**Kick-off memo: single-use vacuum punch for donor corneas, 7.0 mm**

Eye surgeons need to cut a round graft from a donor cornea on the instrument table, minutes before it is sewn in. A slipped or off-centre cut wastes the tissue. We want a sterile punch that holds the cornea by suction while a thumb drives the blade.

**Tissue**
- It lies inner face up. The cornea's front has a radius of 8 mm, and the white rim about 12 mm.
- It is 14 to 18 mm across and up to 0.8 mm thick.

**Performance**
- Graft diameter: 7.0 mm within 0.05 mm.
- The cut lies within 0.1 mm of the centre of the tissue's support.
- Four ink marks at 90 degrees are left on the graft, for the first sutures.
- Suction on sealed tissue: 25 to 55 kPa, kept up without a hand and without mains power. Setting it takes no more than 15 N.
- The surgeon can see the tissue around the blade while cutting.
- Cutting takes up to 50 N. A thumb's full 100 N, on any part meant to be pressed, must break nothing.

**Size and connections**
- Packed punch, without its suction line: no more than 35 mm across and 35 mm high.
- The suction source can lie 200 mm away, and must not drag on the punch.
- Any suction joint that staff can undo is a Luer slip joint to ISO 80369-7.

**Environment**
- Gas sterilised, then stored for up to three years in dry or humid rooms. It must still slide freely.
- Nothing may touch the cutting edge before use.

**Business**
- 30,000 a year.
- Cost aim: 20 euros for the packed kit.

Processes and suppliers are open.

**Design reasoning**

**1. What the tissue and the thumb ask for**

The smallest tissue, 14 mm across, must cover every suction opening. The largest, 18 mm, must lie in the support. The worst loads are 50 N during the cut, perhaps 5 mm off centre, and 100 N once the blade has landed. The hands are busy with tissue, so suction must look after itself.

**2. Support the cornea on its own shape**

The block has a well of 8 mm radius, so the cornea keeps its curve. A ring groove, 12 mm across and 0.8 mm wide, holds the rim. Its outer lip is 12.8 mm across, inside the smallest tissue. Around it a dish opens to 18.2 mm. The dish's radius is 10 mm, tighter than the white rim's 12 mm, so the tissue rests on the outer lip and seals there.

A 1.2 mm centre hole and four 1 mm holes on a 4.8 mm circle hold the graft. The four are inked first, and suction prints the marks. They reach 5.8 mm across, inside the 7.0 mm cut, so the edge lands on unbroken plastic.

Groove and holes share one chamber. This needs only one hose, but a leak at either weakens both.

**3. Suction that follows a leak**

A syringe pulled back and locked is the simplest source. Chamber, line and syringe hold about 3.0 mL of air when the plunger is in. Drawn out to 5.0 mL, this gives 101 x (1 - 3.0/5.0) = 40 kPa. If 1 mL leaks in, the locked syringe falls to 20 kPa, below the limit.

A spring in front of the piston moves on instead, and keeps about 29 kPa after the same leak if piston friction is 1 N. The thumb pushes the plunger in, the tissue is laid on, and the thumb lets go. The spring has 0.8 mm wire, 18 active coils and a rate of about 0.225 N/mm. Pressed from 64 to 21.5 mm it gives 42.5 x 0.225 = 9.6 N.

Piston friction is estimated at 1 to 3 N. With 1 N the piston settles at 40 kPa: 40 kPa x 113 mm² = 4.5 N, about what the spring has left there after friction. With 3 N it settles at 33 kPa.

A separate seating ring presses the cornea onto the groove's lip before the plunger is released. Its collar is hollow, so the middle of the graft is not touched.

**4. Guide the blade without hiding the tissue**

A sleeve round the blade carrier would need a bore over 18 mm to clear the tissue, and its wall would close off the view from the side. Four 1.6 mm pins on a 17 mm square leave the sides open. The cap above them has four arms, with a window between each pair.

Nylon swells with moisture, so round guide holes would have to be loose or might bind. Each hole is a radial slot of 1.7 by 1.9 mm. A pin has 0.10 mm of play across it and 0.30 mm along it, so cap and block may differ by 0.15/12.0 = 1.2% in size. Two pins would leave the cap free by 0.15 mm each way along their line; the second pair stops that. Slots moulded 0.09 mm over size would let the cap stray 0.13 mm, so their width is held between 1.66 and 1.70 mm.

The pins enter 9.7 mm before the end of the stroke. When the edge meets 0.8 mm tissue, they fill the whole 7.6 mm of guide under the chamfers. The edge then lies between the two ends of the guides, so tilt adds nothing to the sideways error.

**5. Let the edge be the stop**

If the cap stopped on the block, errors in blade length and seat depth could leave the cut unfinished. Here the edge lands on the well, and the cap still clears the block by 3.5 mm. The edge is spent after one landing, which suits single use.

**6. A blade whose bore is the graft size**

The bore is a straight 7.0 mm and the 20 degree bevel lies outside, so the edge stands at the bore. A bevel inside would move it out to 7.26 mm. The wall is 0.13 mm thick for 1.1 mm above the edge; 0.8 mm tissue reaches 0.98 mm up it, so the thicker shank stays out of the cut. The steel is hardened 420.

The shank is pressed into four jaws in the cap, against an unbroken shoulder. At 100 N the shoulder carries 100 N / 5.8 mm² = 17 MPa, which moist nylon bears.

**7. Nylon mouldings, and a bought syringe**

The cost aim rules out machining the block and cap from bar. At 30,000 a year a mould pays, so block, plug, cap, seating ring and spacer are all PA6. Block and cap then swell alike. The block is cored to a 1.2 mm skirt, and its holes are cored too, so nothing is drilled.

The barrel, piston and hose are standard medical parts. In the syringe, only the spring and a short polypropylene plunger are our own.

**8. Keep the edge clear in the pack**

A 5 mm spacer ring stands between block and cap. It lifts the cap 1.5 mm, which leaves the edge 1.3 mm from the well's surface. A silicone band through two notches in the block's foot holds the stack together.

**Making**

- Block: moulded PA6; a slide forms the hose port. The guide slots' width (1.7 mm, 0/-0.04) is gauged after conditioning. This band too is tighter than usual moulding, to keep the cut centred.
- Cap: moulded PA6; blade seat (7.7 mm, 0/-0.085) and pin holes (1.55 mm, +0.025/-0.04) gauged after conditioning. These bands are tighter than usual moulding, because loose ones would let blade or pins drop out.
- Plug, seating ring and spacer: moulded PA6, gated on their rims.
- Blade: turned in one chucking, hardened, ground, honed, electropolished.
- Guide pins, eight per kit: cut from 304 wire, round-ended, ground centreless.
- Nipple: cut from 304 capillary tube, deburred.
- Spring: coiled from 304 wire, ends closed.
- Plunger: moulded polypropylene.
- Bought: 5 mL Luer slip barrel, piston, 22 gauge Luer adapter, silicone hose, two sleeves and band.

**Assembly**

1. Set the nipple on its stop in the block, glue it at the mouth and blow it through.
2. Bond the plug under the chamber.
3. Press four pins into the cap and four into the seating ring.
4. Press the blade into the cap by its shank, up to the shoulder. Check by camera, without touching the edge, and reject a cap whose edge lies more than 0.02 mm off the pins' centre.
5. Drop the spring into the barrel; snap the piston onto the plunger, and push both past the barrel's ring.
6. Wedge the adapter onto the barrel.
7. Thread both sleeves, swollen in heptane, onto the hose. Push the hose onto nipple and adapter, slide the sleeves over the joints and let them shrink as they dry.
8. Test for leaks on a soft dummy cornea.
9. Stack block, spacer and cap, add the band, pack with the seating ring and sterilise.

**Check against the brief**

- Tissue 14 to 18 mm: met; the groove's lip is 12.8 mm across and the dish 18.2 mm. The margins are thin: a 14 mm piece must be laid within 0.6 mm of the centre to seal.
- Graft 7.0 mm within 0.05 mm: to be tested in tissue; the bore is 7.0 mm nominal.
- Centred within 0.1 mm: to be tested, and at risk. The widest slots let the cap stray 0.10/2 x 1.41 = 0.071 mm, and an edge 0.02 mm off the pins' centre makes that 0.091 mm. The 0.009 mm left must cover swelling, pins under size and the well's own place among the slots, which are to be measured. Slots that swell by 1% after gauging would alone take 1.7 x 0.01/2 x 1.41 = 0.012 mm. That makes 0.103 mm, a miss, so the slots' greatest width or the blade's 0.02 mm must come down. Before release the punch also needs sliding tests on dry and moist parts, as narrow slots may bind.
- Four marks: the holes lie at 90 degrees inside the cut; how well the ink prints is to be tested.
- Suction 25 to 55 kPa: met by calculation, 33 to 40 kPa on a sealed well. Friction is to be tested; a stiff piston with a 1 mL leak would fall below 25 kPa, so pistons with more than about 2 N must be kept out.
- Setting force 15 N: met with a slow push, 9.6 + 3 = 12.6 N. A fast push must also drive the air through the thin hose.
- View of the tissue: to be tested. Four windows show it, but the thumb on the cap hides part of them.
- 50 N cut and 100 N thumb: to be tested. The shoulder has margin; the well's floor, with its holes, needs a press test, and so do the seating ring and the plunger.
- Size: met, 28.6 mm across the corners and 28.1 mm high with band.
- Source 200 mm away: met; the limp hose is about 265 mm long. Its ends are estimated to hold only 2 to 4 N at the block, so they need a pull test.
- Luer joint: met, with bought parts to the standard.
- Storage: to be tested. The tightest blade seat spreads the pins by an estimated 0.05 mm, a third of the slots' allowance. Blade and pin grip need pull tests on aged, sterilised samples.
- Edge untouched: met, 1.3 mm clear.
- 20 euros: not costed. Moulded nylon and the bought syringe parts serve it.

design.py (build123d, millimetres) builds the pieces and their assembly, and ends with product, the parts list, where each made piece names the folder of its shop programs. Its other words: bodies: what moves as one, the first standing still; joins: how the copies of a body hold; joints: a tree, each at 0 in the pose drawn; holds_by: the pair that keeps a setting, or hand, or load; flexible: thin and springy; stops: copies that meet at the end of a range; springs: their two ends; order: each copy with the way it comes from, and how far; show: about six seconds of the product at work; comes_out: pulls right out; beside: lies by the product; tube: a soft hose that may be pinched shut; carries: the load of its use; yearly: how many are made in a year; spec: the ratings, loads, sizes and flows of such a product; tolerances: datums, sizes and fits that matter, by piece.

FILE: design.py
"""Vacuum donor cornea punch, 7.0 mm."""
from math import radians, sqrt, tan

from build123d import *


# Outline of block and cap
CORNER_R, CORNER_ROUND = 14.3, 0.8
WAIST, HOLLOW_R = 10.1, 13  # from the axis to the middle of a hollow side, and its radius
WALL, DRAFT = 1.2, 0.6
ROOF, ROOT_ROUND = 1.5, 0.4  # over the cored hollows, and in their corners
PIN_PITCH = 17

# Block
BLOCK_H, BLOCK_ROUND = 15, 0.5
NOTCH_W, NOTCH_H = 3.2, 3  # for the transit band
DISH_D, GROOVE_D = 18.2, 12
DISH_R = 10  # a little hollower than the sclera, so that the tissue rests on the groove's outer lip
GROOVE_W, GROOVE_Z = 0.8, 11.2
PASSAGE_L, PASSAGE_W = 2, 0.7  # four slots, from the groove down to the vacuum chamber
WELL_R, WELL_Z, FLOOR = 8, 9.5, 1.8  # the cornea's radius, the well's lowest point, the wall under it
CENTRE_HOLE_D, MARK_HOLE_D, MARK_CIRCLE_D = 1.2, 1, 4.8  # suction here prints the marks and keeps the graft down
GUIDE_D, GUIDE_MOUTH_D = 1.7, 2.5
GUIDE_L = 1.9  # each guide hole is a short radial slot, so that the cap stays centred and free as nylon swells
GUIDE_BAND = [-0.04, 0]  # on the slots' width, gauged after conditioning; keeps the cut centred
BOSS_D, BOSS_Z = 3.6, 7
CHAMBER_D, CHAMBER_Z, RIB_W = 13, 3, 0.8
PORT_D, PORT_L, PORT_Z, PORT_RIB_W = 0.8, 3, 4.6, 2.4  # the nipple's seat, with a bond line round it
THROAT_D, GLUE_CUP_D = 0.5, 1.4  # the seat's floor stops the nipple, and its mouth takes the glue
SPIGOT_D, SPIGOT_H, SPIGOT_W = 12.7, 1, 0.9  # locates the plug, with a bond line round it

# Cap
CAP_H, CAP_ROUND = 7.3, 0.6
RAIL_H, RAIL_ROUND, RAIL_BLEND = 2.9, 0.7, 1.3
HUB_D, HUB_BLEND, SLOT_W = 10, 1.8, 2
OPENING_D, OPENING_ROUND, SHOULDER_D = 7.5, 0.3, 7.1
GAP_W, GAP_FLARE = 2.6, 19  # between two arms: its width if its sides ran on to the axis, and their angle
WINDOW_D, WINDOW_ROUND = 16.8, 1.5
DIMPLE_R, DIMPLE_DEPTH, DIMPLE_ANGLE, DIMPLE_Z = 1.8, 0.1, 218, 4
SEAT_D, SEAT_H, SEAT_LEAD = 7.7, 5.3, 0.3  # under the shoulder; its four jaws grip and centre the blade
POCKET_FROM, POCKET_TO, POCKET_ROUND = 5.8, 11.3, 0.5
PIN_HOLE_D, PIN_HOLE_H = 1.55, 4.8
SEAT_BAND, PIN_HOLE_BAND = [-0.085, 0], [-0.04, 0.025]  # gauged after conditioning; blade and pins stay tight

# Blade and pins
CUT_D, SHANK_D, SHANK_Z, BLADE_L = 7, 7.8, 1.9, 13.5
CUT_WALL, CUT_L, BEVEL, BLADE_LEAD = 0.13, 1.1, 20, 0.1
PIN_D = 1.6
PIN_L, PIN_NOSE, PIN_LEAD = 18, 0.6, 0.2
LIFT = 15  # takes the pins clear of the block

# Suction line
HOSE_D = 0.9
HOSE_BORE, HOSE_GRIP = 0.5, 10  # its bore, and how far it is pushed onto the adapter
NIPPLE_D, NIPPLE_BORE, NIPPLE_L = 0.7, 0.4, 7.5  # 22 gauge, hard drawn
HOSE_GAP = 0.2  # between the hose's end and the block
SLEEVE_D, SLEEVE_BORE, SLEEVE_L = 1.6, 0.8, 6  # squeezes the hose onto each steel tube and guards it at the tip
LUER_D, LUER_TAPER, LUER_L, LUER_GRIP = 4, 0.06, 8, 5.5  # Luer slip to ISO 80369-7
ADAPTER_D, ADAPTER_L, CANNULA_L, CANNULA_HELD = 6, 13, 12.7, 4
HOSE_BEND, HOSE_LEAD = 6, 10  # the radius of its bends, and its run from the adapter to the first corner
HOSE_NEAR = [(18, 0, PORT_Z), (27, -3, HOSE_D / 2), (27, -22, HOSE_D / 2)]  # the corners that the hose bends round
HOSE_FAR = [(19, -62, HOSE_D / 2), (40, -74, HOSE_D / 2), (108, 36, HOSE_D / 2)]

# Syringe of 5 mL at the hose's end, with z from the barrel's floor; its spring draws 30 to 45 kPa
BARREL_D, BARREL_BORE, BARREL_L, BARREL_FLOOR = 14, 12, 58, 1
FLANGE_L, FLANGE_T = 26, 1.5
BEAD_H, BEAD_L, BEAD_Z = 0.25, 1.5, 55  # the barrel's retaining ring, with a long ramp toward the mouth
PISTON_L, PISTON_SQUEEZE, LIP_L, LIP_H = 6, 0.1, 0.5, 0.4  # siliconised, it slides at 1 to 3 N
ROD_W, ROD_T, PAD_D, PAD_T, CROWN = 11.2, 1, 13.4, 1.5, 0.15
DISC_D = 11.8  # wider than the ring, which it snaps past and then rests on
STROKE = 26.5  # 3 mL; the plunger is short, so that its pad stops on the barrel before the spring closes
STUD_D, STUD_HEAD_D, STUD_L = 3.5, 5, 4
SPRING_WIRE, SPRING_D, SPRING_COILS, SPRING_FREE = 0.8, 10.4, 18, 64
SYRINGE_AT, SYRINGE_HEADING = (72, 18, BARREL_D / 2), -120

# The kit's loose pieces, which lie beside the unpacked punch
PLATE_T, PLATE_BOSS_H = 2, 4  # of the seating ring
COLLAR_D, COLLAR_H, COLLAR_ROUND = 12, 8.5, 0.5
SPACER_D, SPACER_H = 22, 5  # fits between the four pins, and holds the edge 1.5 above the well
BAND_BORE, BAND_W, BAND_T = 20, 3, 0.8  # stretched by a third through the notches and over the cap
SEATING_RING_AT, SPACER_AT, BAND_AT = (92, -26, PLATE_T), (93, -57), (67, -59)

WELL_CENTRE = WELL_Z + WELL_R
EDGE_Z = WELL_CENTRE - sqrt(WELL_R**2 - (CUT_D / 2) ** 2)
CAP_Z = EDGE_Z + BLADE_L - SEAT_H
PIN_R, PIN_FREE = PIN_PITCH / sqrt(2), PIN_L - PIN_HOLE_H
NIPPLE_X, HOSE_X = WAIST - PORT_L, WAIST + HOSE_GAP
SLEEVE_PAST = HOSE_X + SLEEVE_L - NIPPLE_X - NIPPLE_L
SPRING_L = BEAD_Z + (BARREL_BORE - DISC_D) / 2 - ROD_T - CROWN - PISTON_L
ROD_L = BARREL_L - SPRING_L - PISTON_L + STROKE
TIP_Z = -BARREL_FLOOR - LUER_L
CANNULA_Z = TIP_Z + LUER_GRIP - ADAPTER_L - CANNULA_L
SLOPE = tan(radians(DRAFT))
UP, DOWN = (Align.CENTER, Align.CENTER, Align.MIN), (Align.CENTER, Align.CENTER, Align.MAX)
PINS = GridLocations(PIN_PITCH, PIN_PITCH, 2, 2).locations
SYRINGE = Pos(SYRINGE_AT) * Rot(0, 0, SYRINGE_HEADING) * Rot(0, 90, 0)
SEATING_RING = Pos(SEATING_RING_AT) * Rot(X=180)


def outline(inset=0):
    """Four blunt corners and four hollow sides for the fingers."""
    with BuildSketch() as sketch:
        Circle(CORNER_R - inset)
        with PolarLocations(WAIST + HOLLOW_R, 4):
            Circle(HOLLOW_R + inset, mode=Mode.SUBTRACT)
        fillet(sketch.vertices(), CORNER_ROUND)
    return sketch.sketch


def drafted(plan, height):
    """A prism on the plan that narrows upward by the mould's draft."""
    with BuildPart() as prism:
        extrude(plan, height, dir=(0, 0, 1))
        draft(prism.faces().sort_by(Axis.Z)[1:-1], Plane.XY, DRAFT)
    return prism.part


def sphere_point(r, radius):
    """The point at r from the axis on a sphere about the well's centre."""
    return r, WELL_CENTRE - sqrt(radius**2 - r**2)


def block_form():
    """The block's outside: dish, well, guide holes, and a groove whose lips both lie on the well's sphere."""
    inner, outer = (sphere_point((GROOVE_D + side * GROOVE_W) / 2, WELL_R) for side in (-1, 1))
    with BuildPart() as block:
        add(drafted(outline(), BLOCK_H))
        fillet(block.edges().group_by(Axis.Z)[-1], BLOCK_ROUND)
        with BuildSketch(Plane.XZ):
            with BuildLine():
                RadiusArc((0, WELL_Z), inner, -WELL_R)
                Polyline(inner, (inner[0], GROOVE_Z), (outer[0], GROOVE_Z), outer)
                RadiusArc(outer, (DISH_D / 2, BLOCK_H), -DISH_R)
                Polyline((DISH_D / 2, BLOCK_H), (0, BLOCK_H), (0, WELL_Z))
            make_face()
        revolve(axis=Axis.Z, mode=Mode.SUBTRACT)
        with BuildSketch(Plane.XY.offset(BLOCK_H)):
            Circle(CENTRE_HOLE_D / 2)
            with PolarLocations(MARK_CIRCLE_D / 2, 4):
                Circle(MARK_HOLE_D / 2)
            with PolarLocations(PIN_R, 4, 45):
                SlotOverall(GUIDE_L, GUIDE_D)
        extrude(amount=BOSS_Z - BLOCK_H, mode=Mode.SUBTRACT)
        with Locations(Pos(Z=BLOCK_H)), Locations(PINS):
            Cone(0, GUIDE_MOUTH_D / 2, GUIDE_MOUTH_D / 2, align=DOWN, mode=Mode.SUBTRACT)
    return block.part


def block_cored():
    """The block cored from below: skirt, notches, pin bosses, and the vacuum chamber on four ribs, with its passages."""
    roof_z, inside = BLOCK_H - ROOF, CHAMBER_D / 2
    with BuildPart() as coring:
        add(drafted(outline(WALL), roof_z))
        fillet(coring.edges().group_by(Axis.Z)[-1], ROOT_ROUND)
        with Locations(Pos(Z=BOSS_Z)), Locations(PINS):
            Cone(BOSS_D / 2, BOSS_D / 2 + SLOPE * (BLOCK_H - BOSS_Z), BLOCK_H - BOSS_Z, align=UP, mode=Mode.SUBTRACT)
        with BuildSketch(Plane.XY.offset(CHAMBER_Z + SPIGOT_H / 2)):
            with PolarLocations(inside + WALL / 2, 4):
                Rectangle(WAIST - inside, RIB_W, align=(Align.MIN, Align.CENTER))
            with Locations((inside + WALL / 2, 0)):
                Rectangle(WAIST - inside, PORT_RIB_W, align=(Align.MIN, Align.CENTER))
        extrude(amount=roof_z - CHAMBER_Z, taper=-DRAFT, mode=Mode.SUBTRACT)
        with BuildSketch(Plane.XZ):
            with BuildLine():
                lean = SLOPE * (GROOVE_Z - CHAMBER_Z)
                root = sphere_point(inside - lean, WELL_R + FLOOR)
                RadiusArc((0, WELL_Z - FLOOR), root, -WELL_R - FLOOR)
                Polyline(root, (inside, CHAMBER_Z), (inside + WALL, CHAMBER_Z), (inside + WALL + lean, GROOVE_Z),
                         (DISH_D / 2 + ROOF / 2, roof_z), (0, roof_z), (0, WELL_Z - FLOOR))
            make_face()
        revolve(axis=Axis.Z, mode=Mode.SUBTRACT)
    with BuildPart() as block:
        add(block_form())
        add(coring.part, mode=Mode.SUBTRACT)
        with BuildSketch(Plane.XY.offset(GROOVE_Z)):
            with PolarLocations(GROOVE_D / 2, 4, 45):
                SlotOverall(PASSAGE_L, PASSAGE_W, rotation=90)
        extrude(amount=BOSS_Z - GROOVE_Z, mode=Mode.SUBTRACT)
        with BuildSketch(Plane.XZ):
            Trapezoid(NOTCH_W, NOTCH_H, 90 - 2 * DRAFT, align=(Align.CENTER, Align.MIN))
        extrude(amount=CORNER_R, both=True, mode=Mode.SUBTRACT)
    return block.part


def port():
    """The way into the chamber from the side: glue cup, nipple seat and throat."""
    cup, seat, throat = GLUE_CUP_D / 2, PORT_D / 2, THROAT_D / 2
    end = CHAMBER_D / 2 - WALL / 2
    return Pos(Z=PORT_Z) * Rot(Y=90) * turned([(0, WAIST), (cup, WAIST), (seat, WAIST - cup + seat), (seat, NIPPLE_X),
                                               (throat, NIPPLE_X), (throat, end), (0, end)])


def make_block():
    """The cored block with its port."""
    with BuildPart() as block:
        add(block_cored())
        add(port(), mode=Mode.SUBTRACT)
    return block.part


def make_plug():
    """Shuts the vacuum chamber; the suction draws it onto its seat"""
    with BuildPart() as plug:
        with BuildSketch(Plane.XY.offset(-WALL)):
            Circle(CHAMBER_D / 2 + WALL)
        extrude(amount=WALL, taper=DRAFT)
        with BuildSketch():
            Circle(SPIGOT_D / 2)
            Circle(SPIGOT_D / 2 - SPIGOT_W, mode=Mode.SUBTRACT)
        extrude(amount=SPIGOT_H, taper=2 * DRAFT)
        fillet(plug.edges().filter_by(GeomType.CIRCLE).group_by(Axis.Z)[1].sort_by(SortBy.RADIUS)[0], ROOT_ROUND)
    return plug.part


def gap():
    """The flared gap between two arms, from the hub outward along y."""
    wide = GAP_W / 2 + CORNER_R * tan(radians(GAP_FLARE))
    with BuildSketch() as sketch:
        Polygon((GAP_W / 2, 0), (wide, CORNER_R), (-wide, CORNER_R), (-GAP_W / 2, 0), align=None)
        Circle(HUB_D / 2, mode=Mode.SUBTRACT)
        fillet(sketch.vertices().sort_by(Axis.Y)[:2], HUB_BLEND)
    return sketch.sketch


def cap_form():
    """The cap's outside: hub, four arms, and four rails with a window behind each."""
    with BuildSketch() as window:
        add(gap())
        Circle(WINDOW_D / 2, mode=Mode.INTERSECT)
        fillet(window.vertices().sort_by(Axis.Y)[-2:], WINDOW_ROUND)
    with BuildPart() as cutter:  # its z runs down from the cap's top
        add(drafted(gap(), CAP_H - RAIL_H))
        fillet(cutter.edges().group_by(Axis.Z)[-1].sort_by(Axis.Y)[:-1], RAIL_BLEND)
        add(drafted(window.sketch, CAP_H))
    with BuildPart() as cap:
        add(drafted(outline(), CAP_H))
        with PolarLocations(0, 4):
            add(Pos(Z=CAP_H) * Rot(Y=180) * cutter.part, mode=Mode.SUBTRACT)
        fillet(cap.edges(Select.NEW).filter_by_position(Axis.Z, RAIL_H / 2, CAP_H - CAP_ROUND), RAIL_ROUND)
        fillet(cap.edges().group_by(Axis.Z)[-1], CAP_ROUND)
        with Locations((0, 0, SEAT_H)):
            Cone(SHOULDER_D / 2, OPENING_D / 2, CAP_H - SEAT_H, align=UP, mode=Mode.SUBTRACT)
        fillet(cap.faces().sort_by(Axis.Z)[-1].inner_wires()[0].edges(), OPENING_ROUND)
        with Locations(Rot(Z=DIMPLE_ANGLE) * Pos(CORNER_R - SLOPE * DIMPLE_Z + DIMPLE_R - DIMPLE_DEPTH, 0, DIMPLE_Z)):
            Sphere(DIMPLE_R, mode=Mode.SUBTRACT)
    return cap.part


def make_cap():
    """The cap cored from below: a pocket in each arm, the blade's seat slit into four jaws, and the pin holes."""
    arm_side = offset(gap(), WALL)
    with BuildSketch() as pockets:
        Circle(POCKET_TO)
        Circle(POCKET_FROM, mode=Mode.SUBTRACT)
        with PolarLocations(0, 4):
            add(arm_side, mode=Mode.SUBTRACT)
        with Locations(PINS):
            Circle(BOSS_D / 2, mode=Mode.SUBTRACT)
        fillet(pockets.vertices(), POCKET_ROUND)
    with BuildPart() as pocket:
        add(drafted(pockets.faces()[0], CAP_H - ROOF))
        fillet(pocket.edges().group_by(Axis.Z)[-1], ROOT_ROUND)
    with BuildPart() as cap:
        add(cap_form())
        with PolarLocations(0, 4):
            add(pocket.part, mode=Mode.SUBTRACT)
        Cylinder(SEAT_D / 2, SEAT_H, align=UP, mode=Mode.SUBTRACT)
        Cone(SEAT_D / 2 + SEAT_LEAD, SEAT_D / 2, SEAT_LEAD, align=UP, mode=Mode.SUBTRACT)
        with BuildSketch():
            with PolarLocations(HUB_D / 2 - WALL / 2, 4):
                Rectangle(2 * WALL, SLOT_W)
        extrude(amount=SEAT_H, taper=DRAFT, mode=Mode.SUBTRACT)
        with Locations(PINS):
            Cylinder(PIN_HOLE_D / 2, PIN_HOLE_H, align=UP, mode=Mode.SUBTRACT)
    return cap.part


def blade_outside():
    """The blade's outer profile as (r, z), from the edge to the top."""
    bore, shank = CUT_D / 2, SHANK_D / 2
    return [(bore, 0), (bore + CUT_WALL, CUT_WALL / tan(radians(BEVEL))), (bore + CUT_WALL, CUT_L),
            (shank, SHANK_Z), (shank, BLADE_L - 3 * BLADE_LEAD), (shank - BLADE_LEAD, BLADE_L)]


def turned(points):
    """A body of revolution about z from (r, z) corners."""
    with BuildPart() as body:
        with BuildSketch(Plane.XZ):
            with BuildLine():
                Polyline(points, close=True)
            make_face()
        revolve(axis=Axis.Z)
    return body.part


def make_blade():
    """A straight bore, and one honed bevel outside on a thin cutting wall."""
    return turned([*blade_outside(), (CUT_D / 2, BLADE_L)])


def make_pin():
    """Round at the free end, with a lead-in at the end that is pressed in."""
    with BuildPart() as pin:
        Cylinder(PIN_D / 2, PIN_L, align=UP)
        fillet(pin.edges().sort_by(Axis.Z)[0], PIN_NOSE)
        chamfer(pin.edges().sort_by(Axis.Z)[-1], PIN_LEAD)
    return pin.part


def seating_plate():
    """The seating ring's back, which has the block's outline."""
    with BuildPart() as plate:
        add(drafted(outline(), PLATE_T))
        fillet(plate.edges().group_by(Axis.Z)[-1], BLOCK_ROUND)
    return plate.part


def make_seating_ring():
    """Goes into the guide holes before the cap does, and its blunt collar presses the cornea onto the groove"""
    outside, bore, lean = COLLAR_D / 2, COLLAR_D / 2 - WALL, SLOPE * (COLLAR_H + PLATE_T)
    with BuildPart() as ring:
        add(seating_plate())
        with BuildSketch():
            with Locations(PINS):
                Circle(BOSS_D / 2)
            with PolarLocations(bore, 4, 45):
                Rectangle(PIN_R - bore, WALL, align=(Align.MIN, Align.CENTER))
        extrude(amount=-PLATE_BOSS_H, taper=DRAFT)
        with Locations((0, 0, -COLLAR_H)):
            Cone(outside, outside + lean, COLLAR_H + PLATE_T, align=UP)
            Cone(bore, bore - lean, COLLAR_H + PLATE_T, align=UP, mode=Mode.SUBTRACT)
        fillet(ring.edges().group_by(Axis.Z)[0], COLLAR_ROUND)
        fillet(ring.faces().filter_by_position(Axis.Z, 0, 0)[0].inner_wires()[0].edges(), ROOT_ROUND)
        with Locations(Pos(Z=-PLATE_BOSS_H)), Locations(PINS):
            Cylinder(PIN_HOLE_D / 2, PIN_HOLE_H, align=UP, mode=Mode.SUBTRACT)
    return ring.part


def spacer_form(inset=0):
    """The spacer's outside, or with an inset its bore."""
    radius = SPACER_D / 2 - inset
    return turned([(0, 0), (radius, 0), (radius - SLOPE * SPACER_H, SPACER_H), (0, SPACER_H)])


def make_spacer():
    """Stands between block and cap until the punch is used, so that nothing touches the edge"""
    with BuildPart() as spacer:
        add(spacer_form())
        add(spacer_form(WALL), mode=Mode.SUBTRACT)
    return spacer.part


def tube(outside, bore, length):
    with BuildPart() as body:
        with BuildSketch():
            Circle(outside / 2)
            Circle(bore / 2, mode=Mode.SUBTRACT)
        extrude(amount=length)
    return body.part


def make_band():
    """Holds block, spacer and cap together until the punch is used"""
    return tube(BAND_BORE + 2 * BAND_T, BAND_BORE, BAND_W)


def make_nipple():
    return tube(NIPPLE_D, NIPPLE_BORE, NIPPLE_L)


def make_sleeve():
    return tube(SLEEVE_D, SLEEVE_BORE, SLEEVE_L)


def on_syringe(z):
    return tuple((SYRINGE * Pos(Z=z)).position)


def make_hose():
    """Each end is stretched over a steel tube, and is drawn with half of that stretch"""
    start = (HOSE_X, 0, PORT_Z)
    with BuildPart() as hose:
        with BuildLine():
            FilletPolyline(start, *HOSE_NEAR, *HOSE_FAR, on_syringe(CANNULA_Z - HOSE_LEAD),
                           on_syringe(CANNULA_Z + HOSE_GRIP), radius=HOSE_BEND)
        with BuildSketch(Plane(start, z_dir=(1, 0, 0))):
            Circle(HOSE_D / 2)
            Circle(HOSE_BORE / 2, mode=Mode.SUBTRACT)
        sweep()
        with Locations(Pos(NIPPLE_X + NIPPLE_L, 0, PORT_Z) * Rot(Y=-90), SYRINGE * Pos(Z=CANNULA_Z)):
            Cylinder((HOSE_BORE + NIPPLE_D) / 4, HOSE_GRIP, align=UP, mode=Mode.SUBTRACT)
    return hose.part


def luer_r(z):
    """Radius of the Luer cone at z from the male tip."""
    return (LUER_D + LUER_TAPER * z) / 2


def make_adapter():
    """Female Luer hub; the syringe's tip reaches z = 0."""
    floor, back = LUER_GRIP - LUER_L, LUER_GRIP - ADAPTER_L
    return turned([(NIPPLE_D / 2, back), (ADAPTER_D / 4, back), (ADAPTER_D / 2, floor), (ADAPTER_D / 2, LUER_GRIP),
                   (luer_r(LUER_GRIP), LUER_GRIP), (luer_r(floor), floor), (NIPPLE_D / 2, back + CANNULA_HELD)])


def make_cannula():
    return tube(NIPPLE_D, NIPPLE_BORE, CANNULA_L + CANNULA_HELD)


def make_barrel():
    """Male Luer tip in front; at the back a finger flange, and the ring that catches the plunger's disc."""
    bore, outside = BARREL_BORE / 2, BARREL_D / 2
    with BuildPart() as barrel:
        add(turned([(LUER_D / 4, TIP_Z), (luer_r(0), TIP_Z), (luer_r(LUER_L), -BARREL_FLOOR), (outside, -BARREL_FLOOR),
                    (outside, BARREL_L), (bore, BARREL_L), (bore, BEAD_Z + BEAD_L), (bore - BEAD_H, BEAD_Z + BEAD_H),
                    (bore, BEAD_Z), (bore, 0), (LUER_D / 4, 0)]))
        with BuildSketch(Plane.XY.offset(BARREL_L)):
            RectangleRounded(BARREL_D, FLANGE_L, BARREL_D / 3)
            Circle(outside - BEAD_H, mode=Mode.SUBTRACT)
        extrude(amount=-FLANGE_T)
    return barrel.part


def make_piston():
    """Two sealing lips, and a socket that snaps over the plunger's stud."""
    lip = BARREL_BORE / 2 + PISTON_SQUEEZE
    waist = lip - LIP_H
    with BuildPart() as piston:
        add(turned([(0, 0), (lip, 0), (lip, LIP_L), (waist, 2 * LIP_L), (waist, PISTON_L - 2 * LIP_L),
                    (lip, PISTON_L - LIP_L), (lip, PISTON_L), (0, PISTON_L)]))
        with Locations((0, 0, PISTON_L)):
            add(stud(), mode=Mode.SUBTRACT)
    return piston.part

def stud():
    """The plunger's barbed nose."""
    neck, head = STUD_D / 2, STUD_HEAD_D / 2
    return turned([(0, 0), (neck, 0), (neck, -STUD_L / 2), (head, -STUD_L / 2), (neck, CROWN - STUD_L), (0, -STUD_L)])

def make_plunger():
    """A cross of ribs between a disc and a thumb pad. It is moulded lying down, so disc and pad are crowned."""
    disc, pad, neck = DISC_D / 2, PAD_D / 2, STUD_D / 2
    with BuildPart() as plunger:
        add(stud())
        add(turned([(0, 0), (neck, 0), (disc, CROWN), (disc, CROWN + ROD_T), (0, 2 * CROWN + ROD_T)]))
        add(turned([(0, ROD_L - CROWN), (pad, ROD_L), (pad, ROD_L + PAD_T), (0, ROD_L + PAD_T + CROWN)]))
        with BuildSketch(Plane.XY.offset(ROD_T)):
            Rectangle(ROD_T, ROD_W)
            Trapezoid(ROD_T, ROD_W / 2, 90 - DRAFT, rotation=-90, align=(Align.CENTER, Align.MIN))
            mirror(about=Plane.YZ)
        extrude(amount=ROD_L - ROD_T)
    return plunger.part


def make_spring():
    return tube(SPRING_D, SPRING_D - 2 * SPRING_WIRE, SPRING_L)


if __name__ == "__main__":
    pin, sleeve = make_pin(), make_sleeve()
    assembly = Compound(children=[
        Location() * make_block(),  # Block-1
        Pos(Z=CHAMBER_Z) * make_plug(),  # Chamber plug-1
        Pos(NIPPLE_X, 0, PORT_Z) * Rot(Y=90) * make_nipple(),  # Nipple-1
        Pos(Z=CAP_Z) * make_cap(),  # Cap-1
        Pos(Z=EDGE_Z) * make_blade(),  # Blade-1
        *[Pos(Z=CAP_Z - PIN_FREE) * place * pin for place in PINS],  # Guide pin
        Location() * make_hose(),  # Hose-1
        Pos(HOSE_X, 0, PORT_Z) * Rot(Y=90) * sleeve,  # Hose sleeve-1
        SYRINGE * Pos(Z=CANNULA_Z - SLEEVE_PAST) * sleeve,  # Hose sleeve-2
        SYRINGE * Pos(Z=CANNULA_Z) * make_cannula(),  # Adapter cannula-1
        SYRINGE * Pos(Z=TIP_Z) * make_adapter(),  # Luer adapter-1
        SYRINGE * make_barrel(),  # Syringe barrel-1
        SYRINGE * make_spring(),  # Spring-1
        SYRINGE * Pos(Z=SPRING_L) * make_piston(),  # Piston-1
        SYRINGE * Pos(Z=SPRING_L + PISTON_L) * make_plunger(),  # Plunger-1
        SEATING_RING * make_seating_ring(),  # Seating ring-1
        *[SEATING_RING * Pos(Z=-PLATE_BOSS_H - PIN_FREE) * place * pin for place in PINS],  # Guide pin
        Pos(SPACER_AT) * make_spacer(),  # Spacer ring-1
        Pos(BAND_AT) * make_band(),  # Band-1
    ])

CAP_PINS, RING_PINS = ([f"Guide pin-{first + n}" for n in range(len(PINS))] for first in (1, 1 + len(PINS)))
OUT = tuple(Plane(SYRINGE).z_dir)
IN = tuple(-Plane(SYRINGE).z_dir)
NYLON = {"material": "PA6", "finish": "white plastic"}
SILICONE = {"material": "silicone", "finish": "#ececf0 plastic"}  # milky silicone rubber
ADAPTER = "blunt 22 gauge Luer stub adapter"
BLADE_SEAT = {"at": [0, 0, SEAT_H / 2], "d": SEAT_D, "size": SEAT_BAND}
CAP_HOLES, RING_HOLES = ([{"at": tuple((Pos(Z=mouth + PIN_HOLE_H / 2) * place).position), "size": PIN_HOLE_BAND}
                          for place in PINS] for mouth in (0, -PLATE_BOSS_H))
GUIDE_SLOTS = [{"at": tuple((Pos(Z=(BOSS_Z + BLOCK_H) / 2) * place).position), "d": GUIDE_D, "size": GUIDE_BAND}
               for end in (-1, 1)  # the two round ends of each slot
               for place in PolarLocations(PIN_R + end * (GUIDE_L - GUIDE_D) / 2, 4, 45).locations]

product = {
    "name": "Vacuum donor cornea punch, 7.0 mm",
    "yearly": 30000,
    "pieces": {
        "Block": {"folder": "block", **NYLON},
        "Chamber plug": {"folder": "plug", **NYLON},
        "Cap": {"folder": "cap", **NYLON},
        "Blade": {"folder": "blade", "material": "stainless steel 420", "finish": "stainless steel"},
        "Guide pin": {"folder": "pin", "material": "stainless steel 304", "finish": "stainless steel"},
        "Nipple": {"folder": "nipple", "material": "stainless steel 304", "finish": "stainless steel"},
        "Spring": {"folder": "spring", "material": "stainless steel 304", "finish": "stainless steel"},
        "Plunger": {"folder": "plunger", "material": "PP", "finish": "white plastic"},
        "Seating ring": {"folder": "seating_ring", **NYLON},
        "Spacer ring": {"folder": "spacer", **NYLON},
        "Band": {"bought": "silicone band 20 x 3 x 0.8", **SILICONE},
        "Hose": {"bought": "silicone tubing 0.5 x 0.9", "tube": HOSE_D, "flexible": True, **SILICONE},
        "Hose sleeve": {"bought": "silicone tubing 0.8 x 1.6", **SILICONE},
        "Luer adapter": {"bought": ADAPTER, "material": "PP", "finish": "white plastic"},
        "Adapter cannula": {"bought": ADAPTER, "material": "stainless steel 304", "finish": "stainless steel"},
        "Syringe barrel": {"bought": "5 mL syringe barrel, Luer slip", "material": "PP", "finish": "clear"},
        "Piston": {"bought": "5 mL syringe piston, siliconised", "material": "rubber", "finish": "black rubber"},
    },
    "bodies": {"block": ["Block-1"], "cap": ["Cap-1", "Blade-1", *CAP_PINS], "plunger": ["Plunger-1", "Piston-1"]},
    "joins": [
        ["Chamber plug-1", "Block-1", "glue"],
        ["Nipple-1", "Block-1", "glue"],
        ["Blade-1", "Cap-1", "press"],  # pushed home by its shank; the shoulder takes the thrust
        *[[name, "Cap-1", "press"] for name in CAP_PINS],
        *[[name, "Seating ring-1", "press"] for name in RING_PINS],
        ["Hose-1", "Nipple-1", "press"],  # stretched over it by two fifths, and squeezed by the sleeve
        ["Hose-1", "Adapter cannula-1", "press"],
        ["Hose sleeve-1", "Hose-1", "press"],
        ["Hose sleeve-2", "Hose-1", "press"],
        ["Luer adapter-1", "Syringe barrel-1", "press"],  # wedged on the self-locking taper, and twists off
        ["Piston-1", "Plunger-1", "snap"],
        ["Plunger-1", "Syringe barrel-1", "snap"],  # the disc behind the ring; it slides freely inward
    ],
    "joints": [
        {"name": "lift", "type": "slide", "on": "block", "moves": "cap", "at": [0, 0, CAP_Z], "axis": [0, 0, 1],
         "range": [0, LIFT], "comes_out": True, "holds_by": "hand"},
        {"name": "pump", "type": "slide", "on": "block", "moves": "plunger", "at": on_syringe(SPRING_L), "axis": IN,
         "range": [0, STROKE]},  # it also turns freely in the barrel
    ],
    "stops": [
        {"joint": "lift", "at": 0, "between": ["Blade-1", "Block-1"]},
        {"joint": "pump", "at": 0, "between": ["Plunger-1", "Syringe barrel-1"]},
        {"joint": "pump", "at": STROKE, "between": ["Plunger-1", "Syringe barrel-1"]},
    ],
    "springs": [{"copy": "Spring-1", "from": ["block", on_syringe(0)], "to": ["plunger", on_syringe(SPRING_L)]}],
    "order": [
        {"put": ["Block-1"]},
        {"put": ["Nipple-1"], "from": [1, 0, 0], "travel": 10},  # set dry on its stop, glued at the mouth, and blown through
        {"put": ["Chamber plug-1"], "from": [0, 0, -1], "travel": 10},
        {"group": "cap", "steps": [
            {"put": ["Cap-1"]},
            {"put": CAP_PINS, "from": [0, 0, -1], "travel": 10},
            {"put": ["Blade-1"], "from": [0, 0, -1], "travel": 20},
        ]},
        {"group": "syringe", "steps": [
            {"put": ["Syringe barrel-1"]},
            {"put": ["Spring-1"], "from": OUT, "travel": 65},
            {"group": "plunger", "steps": [{"put": ["Plunger-1"]}, {"put": ["Piston-1"], "from": IN, "travel": 10}]},
            {"put": ["@plunger"], "from": OUT, "travel": 15},  # piston and disc snap past the ring
            {"put": ["Luer adapter-1", "Adapter cannula-1"], "from": IN, "travel": 10},
        ]},
        {"group": "hose", "steps": [  # the sleeves are swollen in heptane, and shrink onto the joints as they dry
            {"put": ["Hose-1"]},
            {"put": ["Hose sleeve-1"], "from": [-1, 0, 0], "travel": 10},
            {"put": ["Hose sleeve-2"], "from": OUT, "travel": 15},
        ]},
        {"put": ["@hose"], "from": [1, 0, 0], "travel": 10},  # it is limp, and only its end is pushed on
        {"put": ["@syringe"], "from": OUT, "travel": 12},
        {"put": ["@cap"], "from": [0, 0, 1], "travel": LIFT},
        {"put": ["Spacer ring-1", "Band-1"], "from": [0, 0, 1], "travel": 10},
        {"group": "seating ring", "steps": [{"put": ["Seating ring-1"]}, {"put": RING_PINS, "from": [0, 0, 1], "travel": 10}]},
        {"put": ["@seating ring"], "from": [0, 0, 1], "travel": 10},
    ],
    "beside": ["Spacer ring-1", "Band-1", "Seating ring-1", *RING_PINS],
    "show": [
        {"move": {"lift": LIFT}, "seconds": 1.2},
        {"move": {"pump": STROKE}, "seconds": 1},
        {"move": {"pump": STROKE / 2}, "seconds": 0.4},
        {"move": {"lift": 0}, "seconds": 1.4},  # the cut
        {"move": {"lift": LIFT}, "seconds": 1},
        {"move": {"pump": 0}, "seconds": 0.4},  # the rim is taken away, and the vacuum breaks
        {"move": {"lift": 0}, "seconds": 0.8},
    ],
    "tolerances": {"Block": {"features": GUIDE_SLOTS}, "Cap": {"features": [BLADE_SEAT, *CAP_HOLES]},
                   "Seating ring": {"features": RING_HOLES}},
    "carries": [{"on": ["Cap-1"], "newtons": 50}],
    "spec": {
        "work": [{"drive": "pump", "by": "finger", "out": "pump", "travel": STROKE}],
        "loads": [{"on": "Cap-1", "newtons": 100}, {"joint": "pump", "newtons": 100}],  # a thumb's full force
        "flows": [{"of": "air", "bar": -0.45, "in": [0, 0, WELL_Z - 0.5], "out": on_syringe(5), "bore": NIPPLE_BORE}],
    },
}
